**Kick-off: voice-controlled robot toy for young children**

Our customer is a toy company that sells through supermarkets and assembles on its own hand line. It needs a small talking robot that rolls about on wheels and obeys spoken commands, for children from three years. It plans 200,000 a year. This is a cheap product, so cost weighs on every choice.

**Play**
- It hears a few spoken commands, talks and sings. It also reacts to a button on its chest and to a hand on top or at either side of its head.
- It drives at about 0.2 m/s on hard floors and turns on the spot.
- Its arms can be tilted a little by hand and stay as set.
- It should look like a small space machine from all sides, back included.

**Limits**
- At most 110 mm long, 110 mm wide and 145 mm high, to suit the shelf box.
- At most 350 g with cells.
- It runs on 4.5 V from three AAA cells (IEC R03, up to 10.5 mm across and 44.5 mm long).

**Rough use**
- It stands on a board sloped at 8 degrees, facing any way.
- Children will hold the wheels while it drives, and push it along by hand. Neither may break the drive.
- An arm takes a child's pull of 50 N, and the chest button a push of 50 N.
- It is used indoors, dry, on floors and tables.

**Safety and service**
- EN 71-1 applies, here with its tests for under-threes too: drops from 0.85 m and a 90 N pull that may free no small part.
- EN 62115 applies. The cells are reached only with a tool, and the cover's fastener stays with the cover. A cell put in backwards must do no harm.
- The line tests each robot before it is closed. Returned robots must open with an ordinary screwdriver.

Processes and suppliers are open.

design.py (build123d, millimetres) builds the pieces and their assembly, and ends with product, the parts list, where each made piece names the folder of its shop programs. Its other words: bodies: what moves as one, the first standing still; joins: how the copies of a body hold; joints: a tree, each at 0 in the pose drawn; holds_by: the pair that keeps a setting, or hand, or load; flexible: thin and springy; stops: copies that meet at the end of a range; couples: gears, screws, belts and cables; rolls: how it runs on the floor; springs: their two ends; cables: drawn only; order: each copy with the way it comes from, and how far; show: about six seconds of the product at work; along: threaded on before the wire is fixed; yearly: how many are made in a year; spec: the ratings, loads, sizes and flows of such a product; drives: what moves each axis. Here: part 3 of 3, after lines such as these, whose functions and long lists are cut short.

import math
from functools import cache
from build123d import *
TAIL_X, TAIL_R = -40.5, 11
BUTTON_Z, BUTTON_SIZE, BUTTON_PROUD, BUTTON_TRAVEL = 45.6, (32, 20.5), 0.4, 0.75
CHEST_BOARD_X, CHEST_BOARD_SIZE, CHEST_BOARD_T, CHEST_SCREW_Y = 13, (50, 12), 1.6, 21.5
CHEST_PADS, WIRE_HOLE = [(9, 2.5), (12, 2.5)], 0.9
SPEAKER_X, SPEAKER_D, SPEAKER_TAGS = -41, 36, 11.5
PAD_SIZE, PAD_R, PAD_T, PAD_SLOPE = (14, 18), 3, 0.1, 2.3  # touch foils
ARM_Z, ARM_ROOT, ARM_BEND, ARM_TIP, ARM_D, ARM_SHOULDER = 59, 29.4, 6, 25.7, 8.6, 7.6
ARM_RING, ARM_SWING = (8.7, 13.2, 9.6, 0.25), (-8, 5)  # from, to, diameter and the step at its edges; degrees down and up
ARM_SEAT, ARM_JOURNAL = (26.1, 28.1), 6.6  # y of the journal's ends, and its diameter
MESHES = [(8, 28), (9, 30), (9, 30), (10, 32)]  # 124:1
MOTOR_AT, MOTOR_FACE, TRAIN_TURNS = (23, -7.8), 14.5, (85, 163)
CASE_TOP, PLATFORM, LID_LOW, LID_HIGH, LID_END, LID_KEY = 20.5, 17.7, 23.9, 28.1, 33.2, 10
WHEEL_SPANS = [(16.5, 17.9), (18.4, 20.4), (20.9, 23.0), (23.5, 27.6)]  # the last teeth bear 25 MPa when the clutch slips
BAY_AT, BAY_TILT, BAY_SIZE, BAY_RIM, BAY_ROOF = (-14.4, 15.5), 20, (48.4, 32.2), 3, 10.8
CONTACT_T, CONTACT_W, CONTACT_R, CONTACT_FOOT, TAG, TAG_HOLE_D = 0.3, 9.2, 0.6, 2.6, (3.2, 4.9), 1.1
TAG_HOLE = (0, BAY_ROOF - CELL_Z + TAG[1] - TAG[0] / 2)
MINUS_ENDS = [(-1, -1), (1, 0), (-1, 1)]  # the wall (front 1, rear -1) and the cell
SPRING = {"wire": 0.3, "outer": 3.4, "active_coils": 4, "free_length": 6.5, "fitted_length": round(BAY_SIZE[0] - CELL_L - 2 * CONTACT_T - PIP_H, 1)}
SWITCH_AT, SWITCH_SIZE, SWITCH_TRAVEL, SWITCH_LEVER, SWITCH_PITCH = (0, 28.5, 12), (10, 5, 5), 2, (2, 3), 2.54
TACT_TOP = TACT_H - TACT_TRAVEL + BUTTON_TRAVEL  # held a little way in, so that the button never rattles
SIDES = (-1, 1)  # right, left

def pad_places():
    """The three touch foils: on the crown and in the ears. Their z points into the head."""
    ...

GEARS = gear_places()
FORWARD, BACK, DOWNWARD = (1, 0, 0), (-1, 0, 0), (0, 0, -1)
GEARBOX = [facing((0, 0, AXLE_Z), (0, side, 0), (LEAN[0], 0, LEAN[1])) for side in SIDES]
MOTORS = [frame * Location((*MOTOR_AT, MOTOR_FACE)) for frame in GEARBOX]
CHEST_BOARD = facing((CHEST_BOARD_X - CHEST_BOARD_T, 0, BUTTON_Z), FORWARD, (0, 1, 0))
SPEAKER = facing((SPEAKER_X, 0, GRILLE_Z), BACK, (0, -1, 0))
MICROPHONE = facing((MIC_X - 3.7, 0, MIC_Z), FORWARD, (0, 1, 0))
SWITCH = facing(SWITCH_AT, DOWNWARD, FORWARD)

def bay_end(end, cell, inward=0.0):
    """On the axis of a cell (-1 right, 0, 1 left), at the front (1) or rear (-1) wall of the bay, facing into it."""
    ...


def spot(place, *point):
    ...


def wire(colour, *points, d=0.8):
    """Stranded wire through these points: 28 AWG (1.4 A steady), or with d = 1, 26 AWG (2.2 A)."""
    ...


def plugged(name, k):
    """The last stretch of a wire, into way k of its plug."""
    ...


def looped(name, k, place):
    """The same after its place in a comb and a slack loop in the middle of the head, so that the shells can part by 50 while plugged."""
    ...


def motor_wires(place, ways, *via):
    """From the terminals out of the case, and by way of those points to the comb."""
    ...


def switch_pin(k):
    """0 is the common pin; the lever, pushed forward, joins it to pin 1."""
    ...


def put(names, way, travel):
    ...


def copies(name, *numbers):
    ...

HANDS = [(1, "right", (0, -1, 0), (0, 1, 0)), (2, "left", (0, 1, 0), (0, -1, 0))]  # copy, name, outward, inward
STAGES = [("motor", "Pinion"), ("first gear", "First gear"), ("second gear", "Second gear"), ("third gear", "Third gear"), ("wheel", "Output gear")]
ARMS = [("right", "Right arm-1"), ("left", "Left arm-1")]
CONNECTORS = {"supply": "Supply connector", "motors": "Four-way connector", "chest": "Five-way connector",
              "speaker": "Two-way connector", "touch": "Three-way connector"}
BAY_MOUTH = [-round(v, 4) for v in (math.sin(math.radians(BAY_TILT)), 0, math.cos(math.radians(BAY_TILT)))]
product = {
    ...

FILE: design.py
    "joints": [
        *[{"name": f"{hand} {stage}", "type": "hinge", "on": "body", "moves": f"{hand} {stage}", "at": spot(GEARBOX[n - 1], *at, z), "axis": [0, 1, 0]}
          for n, hand, *_ in HANDS for (stage, _), at, z in zip(STAGES, GEARS, (MOTOR_FACE, *(span[0] for span in WHEEL_SPANS[:3]), LID_HIGH))],
        *[{"name": f"{hand} arm", "type": "hinge", "on": "body", "moves": f"{hand} arm", "at": [0, side * sum(ARM_SEAT) / 2, ARM_Z], "axis": [0, -1, 0],
           "range": list(ARM_SWING), "holds_by": [f"Arm pad-{n}", copy]} for n, side, (hand, copy) in zip((1, 2), SIDES, ARMS)],
        {"name": "tail wheel", "type": "hinge", "on": "body", "moves": "tail wheel", "at": [TAIL_X, 0, TAIL_R], "axis": [0, 1, 0]},
        {"name": "chest button", "type": "slide", "on": "body", "moves": "chest button",
         "at": [CHEST_BOARD_X + TACT_TOP, 0, BUTTON_Z], "axis": BACK, "range": [0, BUTTON_TRAVEL]},
        {"name": "power lever", "type": "slide", "on": "body", "moves": "power lever",
         "at": spot(SWITCH, 0, 0, SWITCH_SIZE[2]), "axis": FORWARD, "range": [0, SWITCH_TRAVEL]},
    ],
    "stops": [{"joint": "chest button", "at": 0, "between": ["Chest button-1", "Front shell-1"]},
              {"joint": "chest button", "at": BUTTON_TRAVEL, "between": ["Tact plunger-1", "Tact switch-1"]},
              *[{"joint": f"{hand} arm", "at": at, "between": [copy, "Front shell-1"]} for hand, copy in ARMS for at in ARM_SWING]],
    "springs": [{"copy": f"Contact spring-{k}", "from": ["body", spot(bay_end(*end, CONTACT_T), 0, 0, 0)],
                 "to": ["body", spot(bay_end(*end, CONTACT_T), 0, 0, SPRING["fitted_length"])]}
                for k, end in enumerate(MINUS_ENDS, 1)],
    "couples": [{"follows": f"{hand} {fast}", "drive": f"{hand} {slow}", "ratio": -large / small, "between": [f"{a}-{n}", f"{b}-{n}"]}
                for n, hand, *_ in HANDS for (fast, a), (slow, b), (small, large) in list(zip(STAGES, STAGES[1:], MESHES))[::-1]],
    # The driver limits each motor to 0.5 A: 0.65 mN m over its own friction x 124 x 0.65 is 0.05 N m. The tyres slip before that, at 0.03.
    # 75 rpm is 0.21 m/s. The tail lifts at 1.8 m/s2, so the processor ramps the speed over 0.3 s (0.7 m/s2), and rests 0.25 s before it reverses.
    "drives": [{"joint": f"{hand} wheel", "by": [f"Motor-{n}", f"Motor shaft-{n}"], "rated": 0.03, "peak": 0.05, "speed": 450} for n, hand, *_ in HANDS],
    "rolls": {"along": FORWARD, "wheels": [["right wheel", "Tyre-1"], ["left wheel", "Tyre-2"], ["tail wheel", "Tail wheel-1"]]},

    # Rails: VBAT, 4.5 V from three AAA cells through the power switch (the only hard stop) and a 1.1 A resettable fuse, 0.5 A running and 1.6 A peak;
    # the zener D3 holds it under 6 V when the toy is pushed and the motors generate.
    # +2V8, 250 mA from the regulator U2, behind the diode D4 and 100 uF of its own, for the speech processor U1 (2 V at least), its flash U3 (1.65 V),
    # the eyes and the microphone. The driver lets go of the motors when VBAT falls to 2.4 V, which leaves them 2.1.
    # Motors: the two interlocked bridges of U5 on VBAT, pulsed to 3 V and limited to 0.5 A, by a red and black pair each; U1 reads their current,
    # and stops them after a second at the limit. Speaker: the amplifier U4, white pair.
    # Inputs of U1: microphone (green pair), chest button (yellow pair), three touch foils (one blue wire each). No brake, encoder or fan.
    # A drop of hot glue beside each solder joint takes the pull off it
    "cables": [
        wire("red", spot(bay_end(1, 1), *TAG_HOLE, 0), (15.5, 14.5, 20), (15, 21, 18), (11.5, 27, 16.5), (6.5, 29, 15.6), switch_pin(1), d=1),
        wire("red", switch_pin(0), (-3, 30, 15.6), (-8, 29.5, 16.8), (-15, 27.5, 21), (-21, 25, 31), (-27, 22.5, 37), (-32.5, 18, 44),
             (-33.3, 14.5, 58), *looped("supply", 0, 0), d=1),
        wire("black", spot(bay_end(-1, -1), *TAG_HOLE, 0), (-35.5, -10.6, 42), (-36, -4, 51), (-33, 10, 58), *looped("supply", 1, 1), d=1),
        *motor_wires(MOTORS[0], (0, 1), (-17.5, 13, 65), (-25, 14, 63)),
        *motor_wires(MOTORS[1], (3, 2), (-28.5, -9, 59), (-30.5, -1, 60.5), (-31, 10.5, 61.5)),
        *[wire("yellow", spot(CHEST_BOARD, *at, 0), spot(CHEST_BOARD, at[0], at[1] + 4, -2.5), (9, at[0] - 5, 58),
               (0, -2 - 2 * k, 67), (-6.5, -6 - 2 * k, 73), (-6, -8 - 2 * k, 78.5), *plugged("chest", k)) for k, at in enumerate(CHEST_PADS)],
        *[wire("green", spot(MICROPHONE, y, 0, -0.2), (14, y - 1.5, 24.5), (11.5, y - 6, 33), (10, y - 9, 46), (9.5, y - 9, 58),
               (0, y - 12, 67), (-6.5, y - 14, 73), (-6, y - 15, 78.5), *plugged("chest", k)) for k, y in enumerate((1.1, -1.1), 3)],
        *[wire("white", spot(SPEAKER, x, -SPEAKER_TAGS, -3.8), (-34, -x, 89), (-32, -3 - x, 102), (-33 + k, -10, 114.5), (-33 + k, -17, 116.5), *looped("speaker", k, k))
          for k, x in enumerate((-1.3, 1.3))],
        *[wire("blue", spot(place, 0, 0, PAD_T), spot(place, -3, 0, 5), *via, *looped("touch", k, 2 + k))
          for place, via, k in zip(pad_places(), ([(-18, -11, 121), (-28, -18, 117.5)], [(-16, -30, 102), (-19, -21, 114), (-25.5, -19.5, 117.5)],
                                                  [(-18, 28, 106), (-24, 8, 117), (-30, -15, 118)]), (1, 2, 0))],
    ],
    "order": [
        *[{"group": f"{hand} motor half", "steps": [
            {"put": [f"Gear case-{n}"]},
            *[put(f"Gear pin-{3 * n - k}", outward, 12) for k in (2, 1, 0)],
            {"group": f"{hand} motor", "steps": [{"put": [f"Motor-{n}", f"Motor shaft-{n}"]},
                    put(f"Pinion-{n}", outward, 10), put(f"Motor capacitor-{n}", inward, 8)]},
            put(f"@{hand} motor", inward, 30),
            *[put(f"{name}-{n}", outward, 15) for _, name in STAGES[1:]],
            put(f"Gear lid-{n}", outward, 30),
            put(copies("Gearbox screw", *range(4 * n - 3, 4 * n + 1)), outward, 15)]} for n, hand, outward, inward in HANDS],
        {"group": "gearbox", "steps": [{"put": ["@right motor half"]}, put("@left motor half", (0, 1, 0), 35),
                                       *[put(f"Gearbox screw-{8 + n}", outward, 35) for n, _, outward, _ in HANDS]]},
        *[{"group": f"sprung contact {k + 1}", "steps": [{"put": [name]},
                put(f"Contact spring-{k + 1}", spot(Location((0, 0, 0), (0, BAY_TILT, 0)), -end, 0, 0), 6)]}
          for k, (name, (end, _)) in enumerate(zip(("End contact-1", "Link contact-2", "Link contact-1"), MINUS_ENDS))],
        {"group": "tray", "steps": [{"put": ["Battery tray-1"]},
                                    *[put(name, BAY_MOUTH, 16) for name in ("End contact-2", "@sprung contact 1", "@sprung contact 2", "@sprung contact 3")]]},
        {"group": "main board", "steps": [
            {"put": ["Main board-1"]},
            put([f"{name}-1" for name in CONNECTORS.values()], BACK, 6),
            put(copies("Eye LED", 1, 2), FORWARD, 8)]},
        {"group": "chest board", "steps": [{"put": ["Chest board-1"]}, put(["Tact switch-1", "Tact plunger-1"], FORWARD, 6)]},
        {"group": "microphone", "steps": [{"put": ["Microphone sleeve-1"]}, put("Microphone-1", BACK, 6)]},
        {"group": "front", "steps": [
            {"put": ["Front shell-1"]}, put("Lower trim-1", FORWARD, 15), put(copies("Arm pad", 1, 2), BACK, 20),
            put("Eye mask-1", FORWARD, 20), put(copies("Face screw", 1, 2, 3, 4), BACK, 30), put("Face panel-1", FORWARD, 10),
            put("@main board", BACK, 35), put("Chest button-1", BACK, 35), put("@chest board", BACK, 30),
            put(copies("Board screw", 1, 2, 3, 4), BACK, 30), put("@microphone", BACK, 30)]},
        *[{"group": f"{hand} wheel", "steps": [{"put": [f"Wheel-{n}"]}, put(f"Tyre-{n}", outward, 12)]} for n, hand, outward, _ in HANDS],
        {"group": "tail wheel", "steps": [{"put": ["Tail wheel-1"]}, put("Tail pin-1", (0, 1, 0), 15)]},
        {"group": "cover", "steps": [{"put": ["Battery cover-1"]}, put("@tail wheel", DOWNWARD, 25), put("Pin keeper-1", DOWNWARD, 15)]},
        {"put": ["Rear shell-1"]},
        put(["Speaker grille-1", "Hose-1", "Right exhaust-1", "Left exhaust-1"], BACK, 45),
        put(copies("Hose screw", 1, 2), FORWARD, 70),
        put(["Speaker-1", "Speaker cone-1"], FORWARD, 70),
        put(copies("Touch pad", 1, 2, 3), FORWARD, 35),
        put("Cover nut-1", FORWARD, 50),
        put("@tray", FORWARD, 50),
        put("@gearbox", FORWARD, 45),
        put(["Power switch-1", "Power lever-1"], FORWARD, 15),
        put(["Right arm-1", "Left arm-1"], FORWARD, 20),
        put("@front", FORWARD, 50),
        put(copies("Shell screw", *range(1, 7)), BACK, 65),
        *[put(name, outward, 20) for n, hand, outward, _ in HANDS for name in (f"@{hand} wheel", f"Clutch-{n}", f"Wheel screw-{n}", f"Wheel cap-{n}")],
        *[put(name, BAY_MOUTH, 40) for name in copies("Cell", 1, 3, 2)],
        {"put": ["@cover"], "path": [[-2.6, 0, 0], [0, 0, -32]]},
        put("Cover screw-1", DOWNWARD, 35),  # it threads its way through the cover's web, and is captive from then on
    ],
    "show": [{"move": {"power lever": SWITCH_TRAVEL}, "seconds": 0.4}, {"light": True, "seconds": 0.3},
             {"move": {"chest button": BUTTON_TRAVEL}, "seconds": 0.2}, {"move": {"chest button": 0}, "seconds": 0.2},
             {"move": {"right arm": ARM_SWING[0], "left arm": ARM_SWING[1]}, "seconds": 0.4},
             *[{"move": {"roll": to}, "seconds": time} for to, seconds in ((200, 1.5), (150, 0.6), (200, 0.6), (0, 1.5))
               for time in (seconds, 0.25)]],
    "spec": {"size": [99, 96, 130], "grams": 300, "volts": 4.5,
             "loads": [{"on": "Right arm-1", "newtons": 50, "way": [0, -1, 0], "at": [ARM_TIP - ARM_D / 2, -ARM_ROOT - ARM_BEND, ARM_Z]},  # a child's pull
                       {"joint": "chest button", "newtons": 50}]},
}
